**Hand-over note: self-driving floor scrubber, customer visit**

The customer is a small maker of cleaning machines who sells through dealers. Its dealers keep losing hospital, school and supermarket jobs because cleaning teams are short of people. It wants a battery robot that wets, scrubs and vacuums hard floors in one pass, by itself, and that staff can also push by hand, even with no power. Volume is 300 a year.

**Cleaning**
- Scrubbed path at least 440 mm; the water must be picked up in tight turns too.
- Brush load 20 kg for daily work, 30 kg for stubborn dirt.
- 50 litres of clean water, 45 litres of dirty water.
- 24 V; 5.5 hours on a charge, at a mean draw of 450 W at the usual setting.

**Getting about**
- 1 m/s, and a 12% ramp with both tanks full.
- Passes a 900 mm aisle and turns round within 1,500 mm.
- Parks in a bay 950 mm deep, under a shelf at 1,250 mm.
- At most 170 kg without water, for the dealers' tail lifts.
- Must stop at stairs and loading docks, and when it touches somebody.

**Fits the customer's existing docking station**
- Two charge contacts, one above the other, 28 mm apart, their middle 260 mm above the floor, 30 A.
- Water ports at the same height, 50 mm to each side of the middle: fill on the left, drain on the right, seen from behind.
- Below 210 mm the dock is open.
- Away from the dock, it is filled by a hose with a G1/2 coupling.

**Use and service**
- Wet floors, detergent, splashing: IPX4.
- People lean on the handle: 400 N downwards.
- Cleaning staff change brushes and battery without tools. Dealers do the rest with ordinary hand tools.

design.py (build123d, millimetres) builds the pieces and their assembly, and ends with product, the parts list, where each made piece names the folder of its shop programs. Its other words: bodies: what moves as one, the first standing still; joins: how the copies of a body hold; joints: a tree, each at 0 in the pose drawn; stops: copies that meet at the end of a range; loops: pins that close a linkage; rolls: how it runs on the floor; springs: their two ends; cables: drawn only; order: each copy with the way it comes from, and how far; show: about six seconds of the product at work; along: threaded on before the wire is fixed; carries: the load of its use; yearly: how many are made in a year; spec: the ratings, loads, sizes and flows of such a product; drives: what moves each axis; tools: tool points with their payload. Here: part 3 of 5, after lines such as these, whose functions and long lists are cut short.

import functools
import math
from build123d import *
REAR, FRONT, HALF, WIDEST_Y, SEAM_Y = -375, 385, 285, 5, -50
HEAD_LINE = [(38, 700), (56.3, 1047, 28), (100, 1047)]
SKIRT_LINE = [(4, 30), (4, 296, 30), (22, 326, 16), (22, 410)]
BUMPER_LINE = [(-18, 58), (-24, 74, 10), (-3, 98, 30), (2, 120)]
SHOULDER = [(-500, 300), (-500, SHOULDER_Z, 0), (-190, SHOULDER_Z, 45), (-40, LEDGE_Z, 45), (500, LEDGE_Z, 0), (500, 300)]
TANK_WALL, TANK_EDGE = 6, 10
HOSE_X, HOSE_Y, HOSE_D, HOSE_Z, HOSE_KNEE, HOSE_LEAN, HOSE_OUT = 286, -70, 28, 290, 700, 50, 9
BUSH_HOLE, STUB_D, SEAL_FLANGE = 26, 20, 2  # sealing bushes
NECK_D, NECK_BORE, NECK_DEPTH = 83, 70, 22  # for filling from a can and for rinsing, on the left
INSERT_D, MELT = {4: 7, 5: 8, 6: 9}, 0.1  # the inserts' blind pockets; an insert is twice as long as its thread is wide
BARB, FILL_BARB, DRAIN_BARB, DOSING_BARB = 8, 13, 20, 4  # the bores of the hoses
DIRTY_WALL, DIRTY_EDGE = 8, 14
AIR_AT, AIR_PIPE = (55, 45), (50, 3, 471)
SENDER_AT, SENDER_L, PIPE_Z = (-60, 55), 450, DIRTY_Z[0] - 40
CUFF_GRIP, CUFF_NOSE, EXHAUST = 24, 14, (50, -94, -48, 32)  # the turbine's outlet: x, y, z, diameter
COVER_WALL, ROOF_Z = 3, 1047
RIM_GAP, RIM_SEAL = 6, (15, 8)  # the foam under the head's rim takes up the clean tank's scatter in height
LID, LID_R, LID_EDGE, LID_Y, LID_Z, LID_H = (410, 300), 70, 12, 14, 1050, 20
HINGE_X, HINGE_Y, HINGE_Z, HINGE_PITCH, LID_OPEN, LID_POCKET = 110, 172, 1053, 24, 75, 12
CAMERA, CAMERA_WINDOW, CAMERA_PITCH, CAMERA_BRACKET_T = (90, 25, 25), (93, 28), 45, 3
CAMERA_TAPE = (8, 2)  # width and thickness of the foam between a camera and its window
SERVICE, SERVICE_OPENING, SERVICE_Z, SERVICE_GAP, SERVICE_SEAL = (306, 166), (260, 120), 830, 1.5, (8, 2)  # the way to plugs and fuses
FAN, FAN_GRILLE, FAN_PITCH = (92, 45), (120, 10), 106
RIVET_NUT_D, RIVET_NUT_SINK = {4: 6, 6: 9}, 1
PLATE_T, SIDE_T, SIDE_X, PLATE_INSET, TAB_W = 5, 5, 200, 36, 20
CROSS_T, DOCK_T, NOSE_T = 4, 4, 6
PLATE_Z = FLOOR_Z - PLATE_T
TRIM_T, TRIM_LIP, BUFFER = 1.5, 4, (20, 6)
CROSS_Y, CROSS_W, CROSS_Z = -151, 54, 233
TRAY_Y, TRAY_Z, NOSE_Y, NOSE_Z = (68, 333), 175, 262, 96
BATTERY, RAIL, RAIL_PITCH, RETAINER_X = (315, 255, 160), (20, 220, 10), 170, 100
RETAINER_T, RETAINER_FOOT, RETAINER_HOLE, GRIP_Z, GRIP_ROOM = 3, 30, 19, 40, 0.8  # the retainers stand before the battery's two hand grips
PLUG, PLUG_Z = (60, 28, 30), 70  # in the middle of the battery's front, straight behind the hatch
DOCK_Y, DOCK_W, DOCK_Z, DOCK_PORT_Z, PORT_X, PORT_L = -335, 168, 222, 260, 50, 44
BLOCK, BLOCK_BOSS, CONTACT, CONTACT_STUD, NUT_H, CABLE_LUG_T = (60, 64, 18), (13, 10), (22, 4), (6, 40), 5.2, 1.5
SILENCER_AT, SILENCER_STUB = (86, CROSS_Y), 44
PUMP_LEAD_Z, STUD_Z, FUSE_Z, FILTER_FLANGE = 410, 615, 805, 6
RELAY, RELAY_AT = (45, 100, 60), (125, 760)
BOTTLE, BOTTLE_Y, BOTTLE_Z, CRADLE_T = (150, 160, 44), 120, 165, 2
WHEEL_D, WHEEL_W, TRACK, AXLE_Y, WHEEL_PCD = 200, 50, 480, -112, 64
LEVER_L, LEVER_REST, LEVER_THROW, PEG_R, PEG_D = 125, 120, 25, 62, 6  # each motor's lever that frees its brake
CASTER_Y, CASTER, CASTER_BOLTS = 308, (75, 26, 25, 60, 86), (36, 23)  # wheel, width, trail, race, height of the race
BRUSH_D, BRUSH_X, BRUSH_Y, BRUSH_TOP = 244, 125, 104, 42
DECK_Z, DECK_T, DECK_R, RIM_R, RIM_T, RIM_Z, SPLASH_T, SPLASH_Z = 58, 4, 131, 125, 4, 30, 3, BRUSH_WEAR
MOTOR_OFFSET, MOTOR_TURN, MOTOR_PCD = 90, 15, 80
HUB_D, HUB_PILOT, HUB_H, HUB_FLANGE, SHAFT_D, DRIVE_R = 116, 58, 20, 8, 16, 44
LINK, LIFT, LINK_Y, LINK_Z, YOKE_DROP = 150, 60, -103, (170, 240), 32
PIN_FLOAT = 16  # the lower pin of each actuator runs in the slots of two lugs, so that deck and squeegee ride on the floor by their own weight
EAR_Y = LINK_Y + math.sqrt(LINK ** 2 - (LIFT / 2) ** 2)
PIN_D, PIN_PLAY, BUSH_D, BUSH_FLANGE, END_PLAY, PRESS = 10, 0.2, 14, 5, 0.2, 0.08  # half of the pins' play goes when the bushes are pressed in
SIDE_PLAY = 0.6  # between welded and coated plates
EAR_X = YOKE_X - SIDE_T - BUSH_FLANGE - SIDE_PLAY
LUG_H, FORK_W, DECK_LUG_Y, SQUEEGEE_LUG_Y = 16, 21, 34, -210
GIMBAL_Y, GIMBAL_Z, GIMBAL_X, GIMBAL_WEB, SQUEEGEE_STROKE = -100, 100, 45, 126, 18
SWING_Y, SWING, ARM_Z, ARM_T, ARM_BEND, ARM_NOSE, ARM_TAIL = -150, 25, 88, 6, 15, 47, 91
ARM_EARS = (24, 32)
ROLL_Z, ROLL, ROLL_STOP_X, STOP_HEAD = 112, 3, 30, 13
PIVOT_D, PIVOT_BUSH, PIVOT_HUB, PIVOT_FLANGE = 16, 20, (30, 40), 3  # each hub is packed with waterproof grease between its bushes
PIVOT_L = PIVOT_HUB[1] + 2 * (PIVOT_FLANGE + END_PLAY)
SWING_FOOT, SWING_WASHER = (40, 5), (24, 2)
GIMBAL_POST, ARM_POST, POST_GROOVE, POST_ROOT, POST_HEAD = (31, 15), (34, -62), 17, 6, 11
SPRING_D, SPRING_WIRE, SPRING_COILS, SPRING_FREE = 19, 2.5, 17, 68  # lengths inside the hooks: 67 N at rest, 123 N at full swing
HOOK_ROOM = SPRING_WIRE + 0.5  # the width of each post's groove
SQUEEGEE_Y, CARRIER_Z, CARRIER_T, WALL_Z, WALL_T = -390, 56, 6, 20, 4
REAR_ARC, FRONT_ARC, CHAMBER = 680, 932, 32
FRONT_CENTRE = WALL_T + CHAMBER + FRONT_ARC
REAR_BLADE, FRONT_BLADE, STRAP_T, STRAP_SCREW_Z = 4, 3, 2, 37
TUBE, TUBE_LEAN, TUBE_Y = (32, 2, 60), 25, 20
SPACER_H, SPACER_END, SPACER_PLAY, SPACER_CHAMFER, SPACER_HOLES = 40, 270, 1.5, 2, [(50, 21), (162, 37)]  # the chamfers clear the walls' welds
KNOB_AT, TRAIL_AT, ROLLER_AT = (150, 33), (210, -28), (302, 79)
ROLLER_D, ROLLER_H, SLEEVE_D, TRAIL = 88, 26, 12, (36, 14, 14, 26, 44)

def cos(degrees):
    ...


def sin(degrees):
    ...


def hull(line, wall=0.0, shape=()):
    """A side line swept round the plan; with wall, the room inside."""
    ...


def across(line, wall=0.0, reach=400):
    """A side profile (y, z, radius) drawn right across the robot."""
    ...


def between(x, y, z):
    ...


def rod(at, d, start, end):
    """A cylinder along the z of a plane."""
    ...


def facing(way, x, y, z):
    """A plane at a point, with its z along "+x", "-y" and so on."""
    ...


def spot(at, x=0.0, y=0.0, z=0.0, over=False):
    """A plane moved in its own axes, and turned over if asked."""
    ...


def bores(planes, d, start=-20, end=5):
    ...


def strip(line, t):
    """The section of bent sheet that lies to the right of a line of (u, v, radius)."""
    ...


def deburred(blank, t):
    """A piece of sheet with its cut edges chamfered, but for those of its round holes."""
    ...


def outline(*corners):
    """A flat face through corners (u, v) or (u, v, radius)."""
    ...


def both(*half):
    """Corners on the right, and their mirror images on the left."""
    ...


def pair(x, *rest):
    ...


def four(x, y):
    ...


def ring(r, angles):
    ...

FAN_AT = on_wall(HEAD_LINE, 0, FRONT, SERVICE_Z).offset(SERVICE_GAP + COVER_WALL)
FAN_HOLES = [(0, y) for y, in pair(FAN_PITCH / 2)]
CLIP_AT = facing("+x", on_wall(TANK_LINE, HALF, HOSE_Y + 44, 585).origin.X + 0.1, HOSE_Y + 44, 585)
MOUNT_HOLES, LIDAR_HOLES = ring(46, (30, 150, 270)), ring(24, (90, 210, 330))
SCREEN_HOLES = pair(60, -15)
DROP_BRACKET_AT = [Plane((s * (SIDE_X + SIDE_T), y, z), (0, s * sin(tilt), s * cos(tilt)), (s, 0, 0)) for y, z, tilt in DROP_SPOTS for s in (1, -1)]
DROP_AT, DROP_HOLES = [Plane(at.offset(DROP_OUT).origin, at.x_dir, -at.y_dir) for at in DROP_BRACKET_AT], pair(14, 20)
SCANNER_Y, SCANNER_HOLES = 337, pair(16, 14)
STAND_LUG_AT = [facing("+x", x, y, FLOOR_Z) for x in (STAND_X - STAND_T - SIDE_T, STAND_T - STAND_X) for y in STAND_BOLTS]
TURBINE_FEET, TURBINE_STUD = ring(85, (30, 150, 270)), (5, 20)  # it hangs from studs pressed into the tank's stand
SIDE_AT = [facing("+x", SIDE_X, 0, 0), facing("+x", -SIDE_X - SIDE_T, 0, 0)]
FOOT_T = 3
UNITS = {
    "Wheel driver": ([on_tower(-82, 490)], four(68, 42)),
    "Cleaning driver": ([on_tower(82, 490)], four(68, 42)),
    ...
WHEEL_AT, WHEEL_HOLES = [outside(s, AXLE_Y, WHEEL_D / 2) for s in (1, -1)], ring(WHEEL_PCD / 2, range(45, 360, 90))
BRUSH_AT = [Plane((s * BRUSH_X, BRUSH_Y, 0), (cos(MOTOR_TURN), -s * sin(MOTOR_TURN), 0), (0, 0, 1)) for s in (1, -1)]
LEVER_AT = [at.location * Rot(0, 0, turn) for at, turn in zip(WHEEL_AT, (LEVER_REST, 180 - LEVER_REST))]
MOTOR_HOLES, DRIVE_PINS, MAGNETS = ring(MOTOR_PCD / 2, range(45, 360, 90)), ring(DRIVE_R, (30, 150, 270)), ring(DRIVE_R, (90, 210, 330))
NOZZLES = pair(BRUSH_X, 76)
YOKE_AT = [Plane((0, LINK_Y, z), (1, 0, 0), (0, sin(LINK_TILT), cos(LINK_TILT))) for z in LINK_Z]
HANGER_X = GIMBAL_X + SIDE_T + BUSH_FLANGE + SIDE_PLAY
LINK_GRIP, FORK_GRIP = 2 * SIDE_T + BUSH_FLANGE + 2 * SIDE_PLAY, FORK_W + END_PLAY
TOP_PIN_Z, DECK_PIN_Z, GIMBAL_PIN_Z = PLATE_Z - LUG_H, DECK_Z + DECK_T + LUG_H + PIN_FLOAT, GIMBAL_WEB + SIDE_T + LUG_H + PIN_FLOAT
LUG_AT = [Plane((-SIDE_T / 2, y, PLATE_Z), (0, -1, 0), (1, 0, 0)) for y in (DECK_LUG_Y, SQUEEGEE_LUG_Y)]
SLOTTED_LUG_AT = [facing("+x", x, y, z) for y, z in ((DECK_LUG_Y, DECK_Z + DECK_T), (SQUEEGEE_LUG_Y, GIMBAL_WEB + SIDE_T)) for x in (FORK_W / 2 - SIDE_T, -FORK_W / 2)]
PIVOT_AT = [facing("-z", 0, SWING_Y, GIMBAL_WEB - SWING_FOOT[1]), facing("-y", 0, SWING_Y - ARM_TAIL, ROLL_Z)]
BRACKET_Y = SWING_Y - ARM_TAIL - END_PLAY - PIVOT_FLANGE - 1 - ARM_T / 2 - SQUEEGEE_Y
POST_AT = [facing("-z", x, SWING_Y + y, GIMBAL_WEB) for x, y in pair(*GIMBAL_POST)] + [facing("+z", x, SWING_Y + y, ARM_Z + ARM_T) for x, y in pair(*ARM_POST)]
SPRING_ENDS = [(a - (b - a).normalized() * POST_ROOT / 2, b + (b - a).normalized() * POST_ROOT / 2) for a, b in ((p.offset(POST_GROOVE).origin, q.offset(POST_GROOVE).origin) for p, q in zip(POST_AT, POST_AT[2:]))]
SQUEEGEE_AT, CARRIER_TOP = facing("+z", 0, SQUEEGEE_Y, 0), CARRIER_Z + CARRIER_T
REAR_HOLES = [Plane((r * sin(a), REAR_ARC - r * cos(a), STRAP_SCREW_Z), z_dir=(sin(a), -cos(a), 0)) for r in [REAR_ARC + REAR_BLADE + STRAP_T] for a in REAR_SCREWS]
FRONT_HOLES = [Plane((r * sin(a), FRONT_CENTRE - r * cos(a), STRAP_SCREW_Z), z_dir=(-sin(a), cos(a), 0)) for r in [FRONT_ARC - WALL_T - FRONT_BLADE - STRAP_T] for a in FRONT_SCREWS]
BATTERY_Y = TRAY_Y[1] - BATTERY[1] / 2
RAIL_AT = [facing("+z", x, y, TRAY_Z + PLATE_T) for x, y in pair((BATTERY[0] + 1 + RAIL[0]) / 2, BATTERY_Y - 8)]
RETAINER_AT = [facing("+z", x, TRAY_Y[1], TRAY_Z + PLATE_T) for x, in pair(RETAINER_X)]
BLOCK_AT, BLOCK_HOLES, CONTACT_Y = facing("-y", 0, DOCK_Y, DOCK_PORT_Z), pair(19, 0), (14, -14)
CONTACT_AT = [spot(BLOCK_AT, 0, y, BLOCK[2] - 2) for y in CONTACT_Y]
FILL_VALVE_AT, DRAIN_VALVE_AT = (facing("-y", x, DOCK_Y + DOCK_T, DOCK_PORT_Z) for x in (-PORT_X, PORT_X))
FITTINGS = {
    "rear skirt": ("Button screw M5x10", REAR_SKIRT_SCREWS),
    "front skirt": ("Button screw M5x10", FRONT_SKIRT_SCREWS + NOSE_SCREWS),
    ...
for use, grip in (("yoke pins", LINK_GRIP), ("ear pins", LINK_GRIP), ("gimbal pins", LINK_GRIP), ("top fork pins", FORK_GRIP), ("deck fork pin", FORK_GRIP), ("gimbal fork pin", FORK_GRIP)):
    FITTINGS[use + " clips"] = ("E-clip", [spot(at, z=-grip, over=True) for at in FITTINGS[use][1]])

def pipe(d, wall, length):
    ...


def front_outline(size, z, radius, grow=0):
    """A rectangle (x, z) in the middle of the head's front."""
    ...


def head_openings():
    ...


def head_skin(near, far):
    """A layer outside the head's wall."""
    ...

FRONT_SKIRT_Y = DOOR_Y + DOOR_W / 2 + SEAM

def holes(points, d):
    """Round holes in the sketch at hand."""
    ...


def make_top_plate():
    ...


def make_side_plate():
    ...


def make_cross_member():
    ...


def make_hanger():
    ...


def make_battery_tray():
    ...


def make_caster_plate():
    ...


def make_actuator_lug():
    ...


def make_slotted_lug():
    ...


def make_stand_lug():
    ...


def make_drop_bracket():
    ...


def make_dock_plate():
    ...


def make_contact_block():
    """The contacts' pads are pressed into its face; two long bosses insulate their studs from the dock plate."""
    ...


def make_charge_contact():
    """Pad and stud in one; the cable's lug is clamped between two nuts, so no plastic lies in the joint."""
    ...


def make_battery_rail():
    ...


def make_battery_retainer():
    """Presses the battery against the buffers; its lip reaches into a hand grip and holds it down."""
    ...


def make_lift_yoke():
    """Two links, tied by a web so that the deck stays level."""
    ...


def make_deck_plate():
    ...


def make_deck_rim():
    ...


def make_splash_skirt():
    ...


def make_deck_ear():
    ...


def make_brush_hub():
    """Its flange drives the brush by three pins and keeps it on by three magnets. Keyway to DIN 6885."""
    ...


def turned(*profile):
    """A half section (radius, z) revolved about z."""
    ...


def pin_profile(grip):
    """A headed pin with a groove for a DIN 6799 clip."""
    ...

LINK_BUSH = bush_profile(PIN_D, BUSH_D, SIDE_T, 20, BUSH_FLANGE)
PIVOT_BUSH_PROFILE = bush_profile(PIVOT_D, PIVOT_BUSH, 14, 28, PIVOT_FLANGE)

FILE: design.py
def make_fork_pin():
    return turned(*pin_profile(FORK_GRIP))


def make_link_bush():
    return turned(*LINK_BUSH)


# ================= Squeegee mount =================
def make_gimbal():
    pivot, low = (GIMBAL_Y - SWING_Y, GIMBAL_Z - GIMBAL_WEB), ARM_Z - 6 - GIMBAL_WEB
    out = GIMBAL_X + SIDE_T
    with BuildPart() as gimbal:
        with BuildSketch(Plane.XZ.offset(-10)):
            add(strip([(-out, -12), (-out, SIDE_T, 2 * SIDE_T), (out, SIDE_T, 2 * SIDE_T), (out, -12)], SIDE_T))
        extrude(amount=-40)
        with BuildSketch(Plane.YZ.offset(GIMBAL_X), Plane.YZ.offset(-out)):
            add(outline((10, -9), (10, low, 6), (pivot[0] + 16, low, 10), (pivot[0] + 16, -9, 8)))
        extrude(amount=SIDE_T)
        add(rod(facing("+x", 0, *pivot), BUSH_D, -out, out), mode=Mode.SUBTRACT)
        with BuildSketch():
            add(outline(*both((38, 12), (38, -16, 10), (14, SQUEEGEE_LUG_Y - SWING_Y - 24, 8))))
        extrude(amount=SIDE_T)
        add(bores([Plane.XY], 9) + bores([facing("+z", x, y, 0) for x, y in pair(*GIMBAL_POST)], 6.6), mode=Mode.SUBTRACT)
    return gimbal.part


def make_swing_arm():
    """The ears on its nose meet the gimbal's legs, just under the web, at each end of the swing."""
    ear = (GIMBAL_X - ARM_NOSE * sin(SWING)) / cos(SWING)
    with BuildPart() as arm:
        with BuildSketch(Plane.YZ):
            add(strip([(ARM_NOSE, ARM_EARS[1]), (ARM_NOSE, 0, ARM_BEND), (-ARM_TAIL, 0, ARM_BEND), (-ARM_TAIL, ROLL_Z - ARM_Z + 12)], ARM_T))
        extrude(amount=44, both=True)
        with BuildSketch():
            add(outline(*both((44, -ARM_TAIL), (44, -62, 10), (31, -36, 20), (31, 12, 20), (25, 26, 10), (25, ARM_NOSE))))
            holes([(0, 0)], PIVOT_HUB[0] + 0.2)
            holes(pair(*ARM_POST), 6.6)
        extrude(amount=50, mode=Mode.INTERSECT)
        add(between((-ear, ear), (ARM_NOSE - ARM_T, ARM_NOSE), ARM_EARS))
        add([rod(facing("+y", x, -ARM_TAIL, ROLL_Z - ARM_Z), 9, -1, ARM_T + 1) for x in (-ROLL_STOP_X, 0, ROLL_STOP_X)], mode=Mode.SUBTRACT)
    return arm.part


def make_squeegee_bracket():
    """The heads of two screws move in the small holes of its tab, which bounds the roll."""
    axis, window = ROLL_Z - CARRIER_TOP, round(STOP_HEAD + 2 * ROLL_STOP_X * sin(ROLL), 1)
    with BuildPart() as bracket:
        with BuildSketch(Plane.YZ):
            add(strip([(0, 0), (BRACKET_Y + ARM_T / 2, 0, ARM_BEND), (BRACKET_Y + ARM_T / 2, axis + 22)], -ARM_T))
        extrude(amount=180, both=True)
        with BuildSketch():
            add(outline(*both((46, BRACKET_Y + 4), (46, BRACKET_Y - 42, 8), (KNOB_AT[0] + 18, KNOB_AT[1] + 16, 10), (KNOB_AT[0] + 18, KNOB_AT[1] - 14, 10), (28, 4, 6), (28, 54, 12))))
            holes(pair(*KNOB_AT), 7)
        extrude(amount=90, mode=Mode.INTERSECT)
        add([rod(facing("+y", x, BRACKET_Y, axis), d, -5, 5) for x, d in ((0, PIVOT_HUB[0] + 0.2), *pair(ROLL_STOP_X, window))], mode=Mode.SUBTRACT)
    return bracket.part


PIVOT_HUB_PROFILE = [(PIVOT_BUSH / 2, -PIVOT_HUB[1] / 2), (PIVOT_HUB[0] / 2, -PIVOT_HUB[1] / 2), (PIVOT_HUB[0] / 2, PIVOT_HUB[1] / 2), (PIVOT_BUSH / 2, PIVOT_HUB[1] / 2)]
PIVOT_R = (PIVOT_D - PIN_PLAY) / 2
PIVOT_PIN = [(4.25, 0), (PIVOT_R - 0.7, 0), (PIVOT_R, 0.7), (PIVOT_R, PIVOT_L), (13, PIVOT_L), (13, PIVOT_L + 4), (4.25, PIVOT_L + 4)]
SWING_PIN = [(4.25, -PIVOT_L), (PIVOT_R - 0.7, -PIVOT_L), (PIVOT_R, 0.7 - PIVOT_L), (PIVOT_R, 0), (SWING_FOOT[0] / 2, 0), (SWING_FOOT[0] / 2, SWING_FOOT[1]), (4.25, SWING_FOOT[1])]
SPRING_POST = [(0, -15), (2.3, -15), (3, -14.3), (3, 0), (6, 0), (6, POST_GROOVE - HOOK_ROOM / 2), (POST_ROOT / 2, POST_GROOVE - HOOK_ROOM / 2), (POST_ROOT / 2, POST_GROOVE + HOOK_ROOM / 2),
               (POST_HEAD / 2, POST_GROOVE + HOOK_ROOM / 2), (POST_HEAD / 2, POST_GROOVE + 4), (0, POST_GROOVE + 4)]


def make_pivot_hub():
    return turned(*PIVOT_HUB_PROFILE)


def make_pivot_bush():
    return turned(*PIVOT_BUSH_PROFILE)


def make_pivot_pin():
    return turned(*PIVOT_PIN)


def make_swing_pin():
    """Its wide foot is drawn against the gimbal, and takes the moment of the lifted squeegee."""
    return turned(*SWING_PIN)


def make_spring_post():
    return turned(*SPRING_POST)


SPRING_L = (SPRING_ENDS[0][1] - SPRING_ENDS[0][0]).length


def make_centring_spring():
    return pipe(SPRING_D, SPRING_WIRE, SPRING_L)


# ================= Squeegee =================
def make_carrier():
    """The channel under it narrows to both ends, where air comes in and sweeps the water to the tube."""
    with BuildPart() as carrier:
        with BuildSketch():
            with Locations((0, REAR_ARC)):
                Circle(REAR_ARC + REAR_BLADE + STRAP_T)
            with Locations((0, FRONT_CENTRE)):
                Circle(FRONT_ARC - WALL_T - FRONT_BLADE - STRAP_T, mode=Mode.SUBTRACT)
            Rectangle(648, 300, mode=Mode.INTERSECT)
            fillet(vertices(), 5)
            for x, y in pair(*TRAIL_AT):
                add(outline((x * 0.93 - 22, y + 66), (x - 15, y - 15, 14), (x + 15, y - 15, 14), (x * 0.93 + 22, y + 66)))
            holes(pair(*TRAIL_AT), 8)
            holes(pair(*ROLLER_AT) + pair(*KNOB_AT), 6)
            holes([p for at in SPACER_HOLES for p in pair(*at)], 5)
            holes([(0, TUBE_Y)], TUBE[0] - 2 * TUBE[1])
        extrude(amount=CARRIER_T)
    return carrier.part


def band(centre, r, t, half, z, screws, hole):
    """A curved strip from radius r outward, half degrees to each side."""
    with BuildPart() as piece:
        with BuildSketch(Plane((0, centre, 0), (-sin(half), -cos(half), 0), (-cos(half), sin(half), 0))):
            add(outline((r, z[0]), (r + t, z[0]), (r + t, z[1]), (r, z[1])))
        revolve(axis=Axis((0, centre, 0), (0, 0, 1)), revolution_arc=2 * half)
        add(bores(screws, hole, -12), mode=Mode.SUBTRACT)
    return piece.part


def make_rear_wall():
    return band(REAR_ARC, REAR_ARC - WALL_T, WALL_T, 28, (WALL_Z, CARRIER_Z), REAR_HOLES, 4)


def make_rear_blade():
    return band(REAR_ARC, REAR_ARC, REAR_BLADE, 29.5, (0, CARRIER_Z), REAR_HOLES, 4.5)


def make_rear_strap():
    return band(REAR_ARC, REAR_ARC + REAR_BLADE, STRAP_T, 26, (WALL_Z - 3, CARRIER_Z - 1), REAR_HOLES, 4.5)


def make_front_wall():
    return band(FRONT_CENTRE, FRONT_ARC - WALL_T, WALL_T, 19.7, (WALL_Z, CARRIER_Z), FRONT_HOLES, 4)


def make_front_blade():
    with BuildPart() as blade:
        add(band(FRONT_CENTRE, FRONT_ARC - WALL_T - FRONT_BLADE, FRONT_BLADE, 20.5, (0, CARRIER_Z), FRONT_HOLES, 4.5))
        with Locations((0, FRONT_CENTRE, 0)):
            with PolarLocations(FRONT_ARC, 8, -107.5, 35, endpoint=True):  # slits that let the water in
                Box(30, 6, 20, mode=Mode.SUBTRACT)
    return blade.part


def make_front_strap():
    return band(FRONT_CENTRE, FRONT_ARC - WALL_T - FRONT_BLADE - STRAP_T, STRAP_T, 18.5, (WALL_Z - 3, CARRIER_Z - 1), FRONT_HOLES, 4.5)


def make_blade_spacer():
    """Two fill the channel but for the port under the tube, so that the air runs fast and close to the floor."""
    with BuildPart() as spacer:
        with BuildSketch():
            with Locations((0, REAR_ARC)):
                Circle(REAR_ARC - WALL_T - SPACER_PLAY)
            with Locations((0, FRONT_CENTRE)):
                Circle(FRONT_ARC + SPACER_PLAY, mode=Mode.SUBTRACT)
            Rectangle(SPACER_END, REAR_ARC / 2, align=Align.MIN, mode=Mode.INTERSECT)
            Rectangle(TUBE[0] - 2 * TUBE[1], REAR_ARC, mode=Mode.SUBTRACT)
        extrude(amount=SPACER_H / 2, both=True)
        chamfer(edges().filter_by(GeomType.CIRCLE), SPACER_CHAMFER)
        with Locations(*SPACER_HOLES):
            Hole(5.5 / 2)
    return spacer.part


def make_suction_tube():
    with BuildPart() as tube:
        add(pipe(*TUBE[:2], TUBE[2] + 20).moved(Pos(0, 0, -20)))
        split(bisect_by=Plane((0, 0, 0), z_dir=(0, -sin(TUBE_LEAN), cos(TUBE_LEAN))))
    return tube.part


GUARD_ROLLER = [(SLEEVE_D / 2, 0), (12, 0), (12, 2), (ROLLER_D / 2, 2, 5), (ROLLER_D / 2, ROLLER_H, 5), (SLEEVE_D / 2, ROLLER_H)]
ROLLER_SLEEVE = [(3.3, 0), (SLEEVE_D / 2 - 0.6, 0), (SLEEVE_D / 2 - 0.1, 0.5), (SLEEVE_D / 2 - 0.1, ROLLER_H + 0.5), (11, ROLLER_H + 0.5), (11, ROLLER_H + 3), (3.3, ROLLER_H + 3)]


def make_guard_roller():
    return turned(*GUARD_ROLLER)


def make_roller_sleeve():
    return turned(*ROLLER_SLEEVE)


# ================= Bought parts =================
def stack(*steps, less=()):
    """Round steps (diameter, from, to) along z, less other steps."""
    with BuildPart() as part:
        add([rod(Plane.XY, *step) for step in steps])
        if less:
            add([rod(Plane.XY, *step) for step in less], mode=Mode.SUBTRACT)
    return part.part


def screw(d, length, head, key=0, depth=0):
    with BuildPart() as part:
        add(turned((0, -length), (d * 0.39, -length), (d / 2, d * 0.11 - length), *head))
        if key:
            with BuildSketch(Plane.XY.offset(head[-1][1])):
                RegularPolygon(key / 2, 6, major_radius=False)
            extrude(amount=-depth, mode=Mode.SUBTRACT)
    return part.part


def make_button_screw(d, length):
    r, k = {3: (2.85, 1.65), 4: (3.8, 2.2), 5: (4.75, 2.75), 6: (5.25, 3.3)}[d]
    return screw(d, length, [(d / 2, 0), (r, 0), (r, 0.15 * k), (0.88 * r, 0.45 * k), (0.45 * r, k), (0, k)], d / 2 + 0.5, 0.55 * k)


def make_cap_screw(d, length):
    r = {4: 3.5, 6: 5, 8: 6.5}[d]
    return screw(d, length, [(d / 2, 0), (r, 0), (r, 0.9 * d), (0.9 * r, d), (0, d)], {4: 3, 6: 5, 8: 6}[d], 0.55 * d)


def make_low_screw():
    """With its washer it stays under the lid's edge."""
    return screw(5, 16, [(2.5, 0), (4.5, 0), (4.5, 1.2), (4.2, 1.5), (0, 1.5)], 3, 2)


def make_countersunk_screw():
    return screw(4, 10, [(2, -2.48), (4.48, 0), (0, 0)], 2.5, 1.7)


def make_tapping_screw(d, length):
    r, k = {2.9: (2.75, 2.4), 4.2: (4, 3.1)}[d]
    return turned((0, -length), (0.3, -length), (d / 2, 0.8 * d - length), (d / 2, 0), (r, 0), (r, 0.55 * k), (0.65 * r, k), (0, k))


def make_thumb_screw():
    return screw(5, 10, [(2.5, 0), (5, 0), (5, 2), (8, 2), (8, 5.5), (7.5, 6), (0, 6)])


def hexagon(across_flats, z0, z1):
    with BuildPart() as part:
        with BuildSketch(Plane.XY.offset(z0)):
            RegularPolygon(across_flats / 2, 6, major_radius=False)
        extrude(amount=z1 - z0)
    return part.part


def make_hexagon_bolt():
    with BuildPart() as bolt:
        add([hexagon(10, 0, 4), stack((6, -35, 0))])
    return bolt.part


def make_clinch_stud(d, length):
    """Its head lies flush in the sheet, at z = 0."""
    return turned((0, 0), (d / 2, 0), (d / 2, length - 0.6), (d / 2 - 0.6, length), (0, length))


def make_lock_nut(d):
    flats, high, ring_top = {4: (7, 3.2, 5), 5: (8, 4.7, 6.2), 6: (10, 5.2, 7), 8: (13, 6.8, 9.2)}[d]
    with BuildPart() as nut:
        add([hexagon(flats, 0, high), stack((0.9 * flats, high - 1, ring_top))])
        Hole(d / 2, 10)
    return nut.part


def make_ring_nut(d):
    with BuildPart() as nut:
        add(hexagon(d + 5, 0, 4))
        Hole(d / 2, 5)
    return nut.part


def make_insert(d):
    return stack((INSERT_D[d] + MELT, -2 * d, 0), less=[(d, -2 * d, 0)])


def make_rivet_nut(d, grip, head):
    """As set, with its bulge behind the wall; its head is flat, or sunk if it has no height."""
    r, end = RIVET_NUT_D[d] / 2, -grip - d - 3
    top = [(r, 0), (r + 1.5, 0), (r + 1.5, head)] if head else [(r, -RIVET_NUT_SINK), (r + RIVET_NUT_SINK, 0)]
    return turned((d / 2, end), (r, end), (r, -grip - 2), (r + 2, -grip - 2), (r + 2, -grip), (r, -grip), *top, (d / 2, head))


def make_brass_nut():
    with BuildPart() as nut:
        add(hexagon(10, 0, NUT_H))
        Hole(3, NUT_H)
    return nut.part


def make_cable_lug():
    with BuildPart() as cable_lug:
        with BuildSketch():
            with Locations((6.5, 0)):
                SlotCenterToCenter(13, 12)
            holes([(0, 0)], 6.4)
        extrude(amount=CABLE_LUG_T)
        add(rod(facing("+z", 13, 0, 0), 8, 0, 16))
    return cable_lug.part


def make_e_clip():
    with BuildPart() as clip:
        add(stack((16, 0, 1), less=[(8, 0, 1)]))
        add(between((0, 9), (-3.3, 3.3), (0, 1)), mode=Mode.SUBTRACT)
    return clip.part


def make_wheel_stator():
    with BuildPart() as stator:
        add(stack((21.8, -SIDE_T, 0), (90, 0, 11), (130, 11, 49), less=[(12, -SIDE_T, 10)]))
        add(bores([facing("+z", x, y, 0) for x, y in WHEEL_HOLES], 8, 0, 16), mode=Mode.SUBTRACT)
    return stator.part


WHEEL_IN = TRACK / 2 - WHEEL_W / 2 - SIDE_X - SIDE_T


def make_wheel_rotor():
    out = WHEEL_IN + WHEEL_W
    with BuildPart() as rotor:
        add(turned((65.1, WHEEL_IN + 1), (80, WHEEL_IN + 1), (80, out - 2), (70, out - 2), (60, out - 6), (24, out - 6), (20, out - 2), (0, out - 2), (0, 49.1), (65.1, 49.1)))
        add(bores([facing("+z", x, y, out) for x, y in ring(75, range(0, 360, 60))], 6, -5), mode=Mode.SUBTRACT)
    return rotor.part


def make_brake_lever():
    """Pushed down, its cam lifts the spring brake and its switch bars the drive: the robot can be pushed without power."""
    with BuildPart() as lever:
        with BuildSketch(Plane.XY.offset(3)):
            Circle(53)
            with Locations((LEVER_L / 2, 0)):
                SlotCenterToCenter(LEVER_L, 16)
            holes([(0, 0)], 90.1)
        extrude(amount=5)
        add([rod(facing("+z", LEVER_L, 0, 0), 16, 3, 40), rod(facing("+z", PEG_R, 0, 0), PEG_D, -SIDE_T, 3)])
    return lever.part


def make_tyre():
    return turned((80, WHEEL_IN), (WHEEL_D / 2, WHEEL_IN, 8), (WHEEL_D / 2, WHEEL_IN + WHEEL_W, 8), (80, WHEEL_IN + WHEEL_W))


def make_caster_top():
    with BuildPart() as top:
        with BuildSketch(Plane.XY.offset(NOSE_Z - 3)):
            RectangleRounded(2 * CASTER_BOLTS[0] + 18, 2 * CASTER_BOLTS[1] + 16, 6)
            holes(four(*CASTER_BOLTS), 6.6)
        extrude(amount=3)
        add(stack((CASTER[3], CASTER[4], NOSE_Z - 3), (10, CASTER[4] - 4, CASTER[4])))
    return top.part


def make_trail_stem():
    return stack((TRAIL[3], TRAIL[4], TRAIL[4] + 6), (8, TRAIL[4] + 6, CARRIER_TOP + 16), (10, TRAIL[4] - 4, TRAIL[4]))


def make_fork(d, width, trail, race, top):
    with BuildPart() as fork:
        with BuildSketch(Plane.YZ.offset(width / 2 + 0.5), Plane.YZ.offset(-width / 2 - 2.5)):
            add(outline((0.3 * race, top - 4), (-0.36 * race, top - 4), (-trail - d / 7, d * 0.36, 4), (-trail + d / 7, d * 0.36, 4)))
        extrude(amount=2)
        add([stack((race, top - 4, top - 0.05), less=[(10.1, 0, top)]), rod(facing("+x", 0, -trail, d / 2), d / 8, -width / 2 - 4, width / 2 + 4)])
    return fork.part


def make_caster_wheel(d, width, *_):
    return turned((d / 16 + 0.05, -width / 2), (d / 2, -width / 2, width / 4), (d / 2, width / 2, width / 4), (d / 16 + 0.05, width / 2))


def make_brush_motor():
    with BuildPart() as motor:
        with BuildSketch():
            Circle(54)
            with Locations((0, -MOTOR_OFFSET / 2)):
                SlotCenterToCenter(MOTOR_OFFSET, 94, rotation=90)
        extrude(amount=48)
        chamfer(faces().sort_by(Axis.Z)[-1].edges(), 2)
        can = facing("+z", 0, -MOTOR_OFFSET, 0)
        add([rod(can, 86, 48, 180), rod(can, 90, 180, 202), rod(Plane.XY, 44.8, -DECK_T, 0)])
        add([rod(Plane.XY, 22.1, -DECK_T, 30), *bores([facing("+z", x, y, 0) for x, y in MOTOR_HOLES], 6, 0, 12)], mode=Mode.SUBTRACT)
    return motor.part


def make_brush_shaft():
    with BuildPart() as shaft:
        add(stack((22, HUB_FLANGE, DECK_Z + DECK_T + 30 - BRUSH_TOP), (SHAFT_D - 0.04, HUB_FLANGE - HUB_H + 0.5, HUB_FLANGE), less=[(6, -HUB_H, 2)]))
        add(between((SHAFT_D / 2 - 3, SHAFT_D), (-2.5, 2.5), (-9, 5)), mode=Mode.SUBTRACT)
    return shaft.part


def make_key():
    with BuildPart() as key:
        add(between((SHAFT_D / 2 - 3, SHAFT_D / 2 + 2), (-2.5, 2.5), (-9, 5)))
    return key.part


def make_brush():
    with BuildPart() as brush:
        add(turned((HUB_PILOT / 2 + 0.3, 26), (62, 26), (58, 0), (BRUSH_D / 2, 0), (112, 26), (116, 26), (116, BRUSH_TOP), (HUB_PILOT / 2 + 0.3, BRUSH_TOP)))
        with Locations((0, 0, 0)):
            with PolarLocations(90, 12, 15):
                Box(80, 6, 52, mode=Mode.SUBTRACT)
        add(rod(Plane.XY, HUB_D, BRUSH_TOP - 2, BRUSH_TOP), mode=Mode.SUBTRACT)
        add(bores([facing("+z", x, y, BRUSH_TOP) for x, y in DRIVE_PINS], 8.2, -14) + bores([facing("+z", x, y, BRUSH_TOP) for x, y in ring(NOZZLES[0][1], range(15, 360, 30))], 16), mode=Mode.SUBTRACT)
    return brush.part


def make_brush_keeper():
    with BuildPart() as keeper:
        add(stack((HUB_D, BRUSH_TOP - 2, BRUSH_TOP), less=[(HUB_PILOT + 0.6, 0, BRUSH_TOP)]))
        add(bores([facing("+z", x, y, BRUSH_TOP) for x, y in DRIVE_PINS], 8.2), mode=Mode.SUBTRACT)
    return keeper.part


def clevis():
    """An actuator's forked upper end, round its pin."""
    with BuildPart() as end:
        with BuildSketch(Plane.YZ):
            with Locations((0, -6)):
                RectangleRounded(22, 34, 6)
            holes([(0, 0)], PIN_D)
        extrude(amount=FORK_W / 2, both=True)
        add(between((-SIDE_T / 2 - 0.2, SIDE_T / 2 + 0.2), (-12, 12), (-16, 12)), mode=Mode.SUBTRACT)
    return end.part


def make_actuator_case(length, stroke, in_line):
    with BuildPart() as case:
        if in_line:
            add(rod(Plane.XY, 36, -80, -20))
        else:
            with BuildSketch(Plane.XY.offset(-20)):
                with Locations((0, -19)):
                    SlotCenterToCenter(38, 40, rotation=90)
            extrude(amount=-38)
            add(rod(facing("+z", 0, -38, 0), 36, -135, -58))
        add([clevis(), rod(Plane.XY, 30, stroke + PIN_FLOAT + 23 - length, -58)])
        add(rod(Plane.XY, 20.1, -length, -40), mode=Mode.SUBTRACT)
    return case.part


def make_actuator_rod(length, stroke):
    """Its flat eye lies between two slotted lugs."""
    with BuildPart() as ram:
        with BuildSketch(Plane.YZ):
            with Locations((0, 6 + PIN_FLOAT / 2 - length)):
                RectangleRounded(22, 34 + PIN_FLOAT, 6)
            holes([(0, -length)], PIN_D)
        extrude(amount=(FORK_W - SIDE_PLAY) / 2 - SIDE_T, both=True)
        add(rod(Plane.XY, 20, 20 + PIN_FLOAT - length, -40 - stroke))
    return ram.part

DECK_ACTUATOR, SQUEEGEE_ACTUATOR = (TOP_PIN_Z - DECK_PIN_Z, LIFT), (TOP_PIN_Z - GIMBAL_PIN_Z, SQUEEGEE_STROKE)


def make_star_knob(d, high, stud):
    with BuildPart() as knob:
        with BuildSketch(Plane.XY.offset(high - 16)):
            Circle(d / 2)
            with PolarLocations(d * 0.58, 6):
                Circle(d / 6, mode=Mode.SUBTRACT)
        extrude(amount=16)
        add(turned((0, 0), (d / 2 + 1, 0), (d / 2 + 1, high - 7), (d / 4, high), (0, high)), mode=Mode.INTERSECT)
        add(turned((0, 0), (9, 0), (12, high - 16), (0, high - 16)))
        add(rod(Plane.XY, 6, -stud, 0) if stud else rod(Plane.XY, 8, 0, 20), mode=Mode.ADD if stud else Mode.SUBTRACT)
    return knob.part


def make_battery():
    front = BATTERY[1] / 2
    grip = outline((front, GRIP_Z - 5), (front - 5, GRIP_Z), (front - 28, GRIP_Z), (front - 28, GRIP_Z + 32), (front, GRIP_Z + 32))
    with BuildPart() as battery:
        Box(*BATTERY, align=(Align.CENTER, Align.CENTER, Align.MIN))
        fillet(edges().filter_by(Axis.Z), 8)
        for x, in pair(RETAINER_X):
            extrude(Plane.YZ.offset(x) * grip, 45, both=True, mode=Mode.SUBTRACT)
        add(between((-18, 18), (front - 12, front), (PLUG_Z - 8, PLUG_Z + 8)), mode=Mode.SUBTRACT)
    return battery.part


def make_battery_plug():
    front, (w, deep, high) = BATTERY[1] / 2, PLUG
    with BuildPart() as plug:
        add([between((-18, 18), (front - 12, front), (PLUG_Z - 8 - PRESS / 2, PLUG_Z + 8 + PRESS / 2)), between((-w / 2, w / 2), (front, front + deep), (PLUG_Z - high / 2, PLUG_Z + high / 2))])
    return plug.part


def unit(name, *solids):
    """A bought unit on its foot."""
    points = UNITS[name][1]
    with BuildPart() as part:
        with BuildSketch():
            RectangleRounded(2 * points[0][0] + 12, max(2 * points[0][1] + 12, 24), 4)
            holes(points, 4.5)
        extrude(amount=FOOT_T)
        add(list(solids))
    return part.part


def finned(w, l, h):
    return [between((-w / 2, w / 2), (-l / 2, l / 2), (0, h - 8)), *(between((x - 1.5, x + 1.5), (-l / 2, l / 2), (h - 9, h)) for x in range(-w // 2 + 5, w // 2, 11))]


def studs(*xs, z):
    return bores([facing("+z", x, 0, z) for x in xs], 6, -1, 14)


def make_driver(name):
    return unit(name, *finned(120, 100, 46), *(between((x - 11, x + 11), (y - 9, y + 9), (0, 50)) for x in (-40, 0, 40) for y in (-38, 38)))


def make_computer():
    return unit("Computer", *finned(180, 130, 60))


def make_contactor():
    return unit("Contactor", rod(Plane.XY, 56, 0, 58), *studs(-14, 14, z=58))


def make_terminal_block(name, *xs):
    return unit(name, between((-34, 34), (-14, 14), (0, 24)), *studs(*xs, z=24))


def make_safety_relay():
    w, l, h = RELAY
    return unit("Safety relay", between((-w / 2, w / 2), (-l / 2, l / 2), (0, h)))


def make_fan():
    """Blows filtered air over the electrics and out through the top plate. Its louvres shed water; its gasket follows the cover."""
    (w, deep), (grille, high) = FAN, FAN_GRILLE
    with BuildPart() as fan:
        with BuildSketch(Plane.XY.offset(-4)):
            RectangleRounded(grille, grille, 6)
        extrude(amount=high + 4)
        add(hull(HEAD_LINE, -SERVICE_GAP - COVER_WALL - 0.2).moved(FAN_AT.location.inverse()), mode=Mode.SUBTRACT)
        with BuildSketch(Plane.XY.offset(1)):
            RectangleRounded(w, w, 5)
        extrude(amount=-deep)
        add([rod(Plane.XY, w - 6, -deep, high - 3), *bores([facing("+z", x, y, 0) for x, y in FAN_HOLES], 4, -1, high - 1.5)], mode=Mode.SUBTRACT)
        with BuildSketch(Plane.XY.offset(high)):
            with GridLocations(1, 10, 1, 9):
                SlotOverall(w + 4, 5)
        extrude(amount=-4, mode=Mode.SUBTRACT)
    return fan.part


def make_service_seal():
    with BuildPart() as seal:
        extrude(Plane.XZ * (front_outline(SERVICE_OPENING, SERVICE_Z, 12, SERVICE_SEAL[0]) - head_openings()[1]), -FRONT)
        add(head_skin(0, SERVICE_SEAL[1]), mode=Mode.INTERSECT)
    return seal.part


def make_rim_seal():
    with BuildPart() as seal:
        add(hull(HEAD_LINE))
        add(hull([(HEAD_LINE[0][0] - 1, HEAD_LINE[0][1] - 19), *HEAD_LINE[1:]], RIM_SEAL[0]), mode=Mode.SUBTRACT)
        add(across(SHOULDER, -RIM_GAP), mode=Mode.INTERSECT)
        add(across(SHOULDER, RIM_SEAL[1] - RIM_GAP), mode=Mode.SUBTRACT)
    return seal.part


def make_camera_seal():
    with BuildPart() as seal:
        with BuildSketch():
            SlotOverall(*(size + 2 * CAMERA_TAPE[1] for size in CAMERA[:2]))
            SlotOverall(*CAMERA[:2], mode=Mode.SUBTRACT)
        extrude(amount=-CAMERA_TAPE[0])
    return seal.part


def make_feed_pump():
    axis = facing("+y", 0, 0, 32)
    return unit("Feed pump", rod(axis, 52, -25, 65), between((-28, 28), (-62, -25), (0, 60)), between((-12, 12), (-25, 36), (0, 10)), *bores([facing("-y", x, -62, 40) for x in (10, -10)], BARB, -1, 14))


def make_recycling_pump():
    return unit("Recycling pump", rod(facing("+y", 0, 0, 24), 38, -20, 55), between((-20, 20), (-48, -20), (0, 46)), between((-10, 10), (-20, 12), (0, 10)), *bores([facing("-y", x, -48, 26) for x in (10, -10)], BARB, -1, 14))


def make_dosing_pump():
    return unit("Dosing pump", rod(Plane.XY, 44, 0, 26), rod(Plane.XY, 28, 26, 52), *bores([facing("+y", x, 0, 14) for x in (12, -12)], DOSING_BARB, 0, 30))


def make_feed_valve():
    return unit("Feed valve", between((-16, 16), (-16, 16), (0, 22)), rod(Plane.XY, 28, 22, 46), rod(facing("+y", 0, 0, 13), BARB, -30, 30))


def make_nozzle():
    with BuildPart() as nozzle:
        add([hexagon(12, 0, 18), stack((8, -6, 0)), rod(facing("+x", 0, 0, 12), BARB, 0, 20)])
        add([rod(Plane.XY, 4, -6, 13), rod(facing("+x", 0, 0, 12), 4, 0, 20)], mode=Mode.SUBTRACT)
    return nozzle.part


def make_turbine():
    """z = 0 is the face that its feet bear on."""
    outlet = facing("-y", *EXHAUST[:3])
    with BuildPart() as turbine:
        add(stack((145, -70, -7), (96, -135, -70), (70, -152, -135), less=[(AIR_PIPE[0] - 6, -30, 0)]))
        with Locations(*[(x * 0.93, y * 0.93, -8.25) for x, y in TURBINE_FEET]):
            Cylinder(15, 2.5)
        add(bores([facing("+z", x, y, 0) for x, y in TURBINE_FEET], 11, -9.5, 0) + [rod(outlet, EXHAUST[3], EXHAUST[1], 0)])
        add(rod(outlet, EXHAUST[3] - 4, -25, 0), mode=Mode.SUBTRACT)
        add(bores([facing("+z", x, y, 0) for x, y in TURBINE_FEET], 5.5, -10), mode=Mode.SUBTRACT)
    return turbine.part


def make_silencer():
    """Ends the exhaust hose under the frame; the wet air leaves through its foam, far from the electrics."""
    return stack((46, -70, 0), (EXHAUST[3], 0, SILENCER_STUB), less=[(EXHAUST[3] - 5, -70, SILENCER_STUB)])


def make_level_sender():
    """Reed switches in the stem find the float, so the vacuum does not sway the reading."""
    with BuildPart() as sender:
        add([stack((16, -DIRTY_WALL - 12, 0), (26, 0, 2), (12, 0, SENDER_L), (30, 9, 35), (18, SENDER_L - 3, SENDER_L)), hexagon(19, 2, 8)])
    return sender.part


def make_filler_neck():
    return stack((NECK_D, -NECK_DEPTH, 0), less=[(NECK_BORE, -NECK_DEPTH, 0), (NECK_BORE + 8, -4, 0)])


def make_filler_cap():
    with BuildPart() as cap:
        add(stack((NECK_BORE + 7, -4, 0), (NECK_BORE, -16, -4), less=[(NECK_BORE - 10, -13, 0)]))
        add(between((-NECK_BORE / 2 + 3, NECK_BORE / 2 - 3), (-4, 4), (-14, 0)))
    return cap.part


def make_tank_outlet():
    """Its cock feeds the pump, shuts, or drains the tank through the spout."""
    spout = facing("+y", 0, 0, 40)
    with BuildPart() as outlet:
        add([stack((STUB_D, -TANK_WALL - 4, SEAL_FLANGE), (30, SEAL_FLANGE, 26), (36, 26, 62), (BARB, 62, 76)), rod(spout, 16, 0, 34), between((-24, -17), (-5, 5), (34, 70))])
        add([rod(Plane.XY, 14, -12, 48), rod(Plane.XY, BARB - 2, 48, 76), rod(spout, 12, 0, 34)], mode=Mode.SUBTRACT)
    return outlet.part


def make_cuff(d, bore):
    """A hose's end with its band clamp, on a pipe that ends at z = 0 and comes from below."""
    return stack((d + 6, -CUFF_GRIP, 0), (d + 8, 6 - CUFF_GRIP, 15 - CUFF_GRIP), (max(bore + 8, d + 3), 0, CUFF_NOSE), less=[(d - 0.4, -CUFF_GRIP, 0), (bore, 0, CUFF_NOSE)])


def make_sealing_bush():
    """Its ribs are squeezed by 14% between the hole and the stub that is pushed through it."""
    return stack((BUSH_HOLE + 0.6, -10, 0), (BUSH_HOLE + 6, 0, SEAL_FLANGE), less=[(STUB_D - 0.4, -10, SEAL_FLANGE)])


def make_edge_trim(corners):
    """Its lips are a little closer than the plate is thick."""
    edge = outline(*corners)
    with BuildPart() as trim:
        extrude(Pos(0, 0, -TRIM_T) * offset(edge, TRIM_LIP, mode=Mode.PRIVATE), PLATE_T + 2 * TRIM_T, dir=(0, 0, 1))
        extrude(Pos(0, 0, 0.2) * offset(edge, TRIM_LIP + 1, mode=Mode.PRIVATE), PLATE_T - 0.4, dir=(0, 0, 1), mode=Mode.SUBTRACT)
        extrude(edge, PLATE_T, dir=(0, 0, 1))
        extrude(offset(edge, -TRIM_T, mode=Mode.PRIVATE), 2 * PLATE_T, both=True, mode=Mode.SUBTRACT)
    return trim.part


def make_filter():
    with BuildPart() as bowl:
        with BuildSketch():
            SlotCenterToCenter(84, 16, rotation=90)
            holes([(0, 42), (0, -42)], 4.5)
        extrude(amount=-FILTER_FLANGE)
        add([stack((68, -34, 0), (60, -128, -34), (40, -138, -128)), *bores([facing("-x", 0, y, -20) for y in (12, -12)], BARB, 0, 46)])
    return bowl.part


def make_bottle():
    w, h, t = BOTTLE
    with BuildPart() as bottle:
        add(between((-w / 2, w / 2), (0, h), (2.2, t + 2.2)))
        fillet(edges(), 6)
        add(rod(facing("+y", 0, h, t / 2 + 2), 28, -1, 18))
    return bottle.part


def make_port_valve(d, barb):
    """Its threaded port goes through the dock plate and stands out of the skirt; a funnel leads the dock's floating probe in."""
    with BuildPart() as valve:
        add([between((-19, 19), (-18, 18), (-42, 0)), rod(Plane.XY, d, 0, PORT_L), rod(facing("+y", 0, 0, -21), 32, 17, 52), rod(Plane.XY, barb, -56, -41)])
        add(turned((0, -56), (barb / 2 - 2, -56), (barb / 2 - 2, PORT_L - 12), (d / 2 - 1, PORT_L), (0, PORT_L)), mode=Mode.SUBTRACT)
    return valve.part


def make_tank_inlet():
    with BuildPart() as inlet:
        add([stack((STUB_D, -12, SEAL_FLANGE), (28, SEAL_FLANGE, 10), (FILL_BARB, 10, 36)), rod(facing("-y", 0, 0, 18), BARB, 0, 20)])
        add([rod(Plane.XY, FILL_BARB - 4, -12, 36), rod(facing("-y", 0, 0, 18), 5, 0, 20)], mode=Mode.SUBTRACT)
    return inlet.part


def make_drain_hose():
    up = HOSE_X - SIDE_X - SIDE_T
    start, knee = Vector(6, 0, 0), Vector(up + HOSE_OUT, 0, HOSE_KNEE - HOSE_Z)
    way = Vector(-0.06, -sin(HOSE_LEAN), cos(HOSE_LEAN)).normalized()
    with BuildPart() as hose:
        with BuildLine() as path:
            FilletPolyline(start, (up, 0, 0), (up, 0, knee.Z - 80), knee, knee + way * 60, radius=40)
        with BuildSketch(Plane(start, z_dir=(1, 0, 0))):
            Circle(HOSE_D / 2)
            Circle(HOSE_D / 2 - 3, mode=Mode.SUBTRACT)
        sweep(path=path.line)
        cuff = Plane(knee + way * 58, z_dir=way)
        add(turned((0, 0), (HOSE_D / 2 + 4, 0, 2), (HOSE_D / 2 + 5, 62, 8), (0, 62)).moved(cuff.location))
    return hose.part


def make_hose_clip():
    """Open to the outside: the hose pulls out by hand, and is lowered to a drain before its valve is opened."""
    x, z = HOSE_Y - CLIP_AT.origin.Y, HOSE_X - CLIP_AT.origin.X
    with BuildPart() as clip:
        with BuildSketch(Plane.XZ):
            add(outline((x, 0), (8, 0), (8, 2), (x, 2)))
            with Locations((x, z)):
                Circle(HOSE_D / 2 + 1.6)
                Circle(HOSE_D / 2, mode=Mode.SUBTRACT)
            add(outline((x - 9, z), (x + 9, z), (x + 14, z + 20), (x - 14, z + 20)), mode=Mode.SUBTRACT)
        extrude(amount=7, both=True)
        add(rod(Plane.XY, 5.5, -1, 3), mode=Mode.SUBTRACT)
    return clip.part


def make_bumper():
    """It cuts the drive and gives 25; lidars and cameras slow the robot to 0.3 m/s before anything is near."""
    with BuildPart() as bumper:
        add(hull(BUMPER_LINE))
        add(hull(SKIRT_LINE), mode=Mode.SUBTRACT)
        split(bisect_by=Plane.XZ.offset(-FRONT_SKIRT_Y), keep=Keep.BOTTOM)
    return bumper.part


def make_camera():
    with BuildPart() as camera:
        with BuildSketch(Plane.XY.offset(0.5)):
            SlotOverall(*CAMERA[:2])
        extrude(amount=-CAMERA[2])
        add(bores([facing("+z", x, 0, 0) for x in (-30, -12, 20, 33)], 9, 0), mode=Mode.SUBTRACT)
        add(bores([facing("+z", x, 0, 0.5 - CAMERA[2]) for x, in pair(CAMERA_PITCH / 2)], 3, 0, 6), mode=Mode.SUBTRACT)
    return camera.part


def make_lidar():
    with BuildPart() as lidar:
        add(stack((66, 0, 8), (70, 8, 26)))
        add(bores([facing("+z", x, y, 0) for x, y in LIDAR_HOLES], 4, 0, 8), mode=Mode.SUBTRACT)
    return lidar.part


def make_lidar_dome():
    return turned((0, 0), (33, 0), (30, 26, 14), (0, 26))


def make_scanner():
    with BuildPart() as scanner:
        Box(50, 50, 28, align=(Align.CENTER, Align.CENTER, Align.MIN))
        fillet(edges().filter_by(Axis.Z), 6)
        add(stack((46, 28, 58)))
        add(bores([facing("+z", x, y, 0) for x, y in SCANNER_HOLES], 4, 0, 8), mode=Mode.SUBTRACT)
    return scanner.part


def make_screen():
    with BuildPart() as screen:
        with BuildSketch():
            RectangleRounded(176, 100, 8)
        extrude(amount=22)
        split(bisect_by=Plane((0, 0, 15), z_dir=(0, -sin(6), cos(6))), keep=Keep.BOTTOM)
        chamfer(faces().sort_by(Axis.Z)[-1].edges(), 2)
        add(bores([facing("+z", x, y, 0) for x, y in SCREEN_HOLES], 4, 0, 9), mode=Mode.SUBTRACT)
    return screen.part


def make_stop_button():
    return turned((0, -46), (11, -46), (11, 0), (15, 0), (15, 5), (10, 5), (10, 12), (25, 12, 2), (25, 21, 6), (12, 25, 20), (0, 25))


def make_key_switch():
    with BuildPart() as switch:
        add(stack((16, -30, 0), (20, 0, 4)))
        add(between((-1, 1), (-5, 5), (0, 4)), mode=Mode.SUBTRACT)
    return switch.part


def make_hinge_base():
    low = ROOF_Z - HINGE_Z
    with BuildPart() as base:
        add([between((-20, 20), (6, 25), (low, low + 3)), rod(Plane.YZ, 5, -20, 20)])
        for x in ((-20, -10.1), (10.1, 20)):
            add([rod(Plane.YZ, 11, *x), between(x, (0, 7), (low, low + 3))])
        add(Solid.extrude(Plane.YZ.offset(-6) * outline((7, low + 2), (16, low + 2), (16, 0), (7, 0)), (12, 0, 0)))  # the stop
        add(bores([facing("+z", x, 17, 0) for x, in pair(HINGE_PITCH / 2)], 4.5), mode=Mode.SUBTRACT)
    return base.part


def make_hinge_leaf():
    low = LID_Z - 2.8 - HINGE_Z
    with BuildPart() as leaf:
        add([between((-20, 20), (-34, -9), (low, low + 2.8)), between((-10, 10), (-10, 0), (low + 0.6, low + 2.8)), rod(Plane.YZ, 11, -10, 10)])
        add(between((-6, 6), (0, 9), (0, 3)).rotate(Axis.X, LID_OPEN))  # the tail that meets the stop
        add(rod(Plane.YZ, 5.04, -20, 20), mode=Mode.SUBTRACT)
        with Locations(*[facing("-z", x, -25, low).location for x, in pair(HINGE_PITCH / 2)]):
            CounterSinkHole(2.25, 4.48, 5, 90)
    return leaf.part


def copies(piece, where):
    return [(at.location if isinstance(at, Plane) else at) * piece for at in where]


def fitted(name, piece):
    return copies(piece, [at for kind, planes in FITTINGS.values() if kind == name for at in planes])


def raised(planes, z):
    return [at.offset(z) for at in planes]


if __name__ == "__main__":
    assembly = Compound(children=[
        Pos(0, 0, PLATE_Z) * make_top_plate(),  # Top plate-1
        *copies(deburred(make_side_plate(), SIDE_T), SIDE_AT),  # Side plate
        Pos(0, CROSS_Y, CROSS_Z) * make_cross_member(),  # Cross member-1
        *copies(make_hanger(), [facing("+x", x, GIMBAL_Y, GIMBAL_Z) for x in (HANGER_X, -HANGER_X - SIDE_T)]),  # Hanger
        Pos(0, BATTERY_Y, TRAY_Z) * make_battery_tray(),  # Battery tray-1
        Pos(0, CASTER_Y, NOSE_Z) * make_caster_plate(),  # Caster plate-1
        *copies(make_actuator_lug(), LUG_AT),  # Actuator lug
        *copies(make_slotted_lug(), SLOTTED_LUG_AT),  # Slotted lug
        *copies(make_stand_lug(), STAND_LUG_AT),  # Stand lug
        BLOCK_AT.location * make_dock_plate(),  # Dock plate-1
        BLOCK_AT.location * make_contact_block(),  # Contact block-1
        *copies(make_charge_contact(), CONTACT_AT),  # Charge contact
        FILL_VALVE_AT.location * make_port_valve(22, FILL_BARB),  # Fill valve-1
        DRAIN_VALVE_AT.location * make_port_valve(27, DRAIN_BARB),  # Drain valve-1
        *copies(make_battery_rail(), RAIL_AT),  # Battery rail
        *copies(make_battery_retainer(), RETAINER_AT),  # Battery retainer
        Pos(0, BATTERY_Y, TRAY_Z + PLATE_T) * make_battery(),  # Battery-1
        Pos(0, BATTERY_Y, TRAY_Z + PLATE_T) * make_battery_plug(),  # Battery plug-1
        *copies(make_wheel_stator(), WHEEL_AT),  # Wheel stator
        *copies(make_wheel_rotor(), WHEEL_AT),  # Wheel rotor
        *copies(make_tyre(), WHEEL_AT),  # Tyre
        *copies(make_brake_lever(), LEVER_AT),  # Brake lever
        Pos(0, CASTER_Y, 0) * make_caster_top(),  # Caster top-1
        Pos(0, CASTER_Y, 0) * make_fork(*CASTER),  # Caster fork-1
        facing("+x", 0, CASTER_Y - CASTER[2], CASTER[0] / 2).location * make_caster_wheel(*CASTER),  # Caster wheel-1
        Pos(0, SCANNER_Y, NOSE_Z + NOSE_T) * make_scanner(),  # Floor lidar-1
        *copies(stack((22, 0, 3), (18, -36, 0)), DROP_AT),  # Drop sensor
        *copies(make_drop_bracket(), DROP_BRACKET_AT),  # Drop bracket
        *copies(deburred(make_lift_yoke(), SIDE_T), YOKE_AT),  # Lift yoke
        Pos(0, BRUSH_Y, DECK_Z) * make_deck_plate(),  # Deck plate-1
        Pos(0, BRUSH_Y, 0) * make_deck_rim(),  # Deck rim-1
        Pos(0, BRUSH_Y, 0) * make_splash_skirt(),  # Splash skirt-1
        *copies(make_deck_ear(), [facing("+x", x, EAR_Y, DECK_Z + DECK_T) for x in (EAR_X - SIDE_T, -EAR_X)]),  # Deck ear
        *copies(make_brush_motor(), raised(BRUSH_AT, DECK_Z + DECK_T)),  # Brush motor
        *copies(make_brush_shaft(), raised(BRUSH_AT, BRUSH_TOP)),  # Brush shaft
        *copies(make_key(), raised(BRUSH_AT, BRUSH_TOP)),  # Key
        *copies(make_brush_hub(), raised(BRUSH_AT, BRUSH_TOP)),  # Brush hub
        *copies(make_brush(), BRUSH_AT),  # Brush
        *copies(make_brush_keeper(), BRUSH_AT),  # Brush keeper
        *copies(make_nozzle(), [Plane((x, BRUSH_Y + y, DECK_Z + DECK_T), (-x, 0, 0), (0, 0, 1)) for x, y in NOZZLES]),  # Nozzle
        *copies(make_feed_valve(), UNITS["Feed valve"][0]),  # Feed valve
        Pos(0, DECK_LUG_Y, TOP_PIN_Z) * make_actuator_case(*DECK_ACTUATOR, in_line=False),  # Deck actuator-1
        Pos(0, DECK_LUG_Y, TOP_PIN_Z) * make_actuator_rod(*DECK_ACTUATOR),  # Deck actuator rod-1
        Pos(0, SQUEEGEE_LUG_Y, TOP_PIN_Z) * make_actuator_case(*SQUEEGEE_ACTUATOR, in_line=True),  # Squeegee actuator-1
        Pos(0, SQUEEGEE_LUG_Y, TOP_PIN_Z) * make_actuator_rod(*SQUEEGEE_ACTUATOR),  # Squeegee actuator rod-1
        Pos(0, SWING_Y, GIMBAL_WEB) * make_gimbal(),  # Gimbal-1
        Pos(0, SWING_Y, ARM_Z) * make_swing_arm(),  # Swing arm-1
        *copies(make_pivot_hub(), raised(PIVOT_AT, PIVOT_L / 2)),  # Pivot hub
        spot(PIVOT_AT[0], over=True).location * make_swing_pin(),  # Swing pin-1
        PIVOT_AT[1].location * make_pivot_pin(),  # Pivot pin-1
        *copies(make_spring_post(), POST_AT),  # Spring post
        *copies(make_centring_spring(), [Plane(a, (0, 0, 1), b - a) for a, b in SPRING_ENDS]),  # Centring spring
        Pos(0, SQUEEGEE_Y, CARRIER_TOP) * deburred(make_squeegee_bracket(), ARM_T),  # Squeegee bracket-1
        Pos(0, SQUEEGEE_Y, CARRIER_Z) * deburred(make_carrier(), CARRIER_T),  # Carrier-1
        SQUEEGEE_AT.location * make_rear_wall(),  # Rear wall-1
        SQUEEGEE_AT.location * make_front_wall(),  # Front wall-1
        SQUEEGEE_AT.location * make_rear_blade(),  # Rear blade-1
        SQUEEGEE_AT.location * make_front_blade(),  # Front blade-1
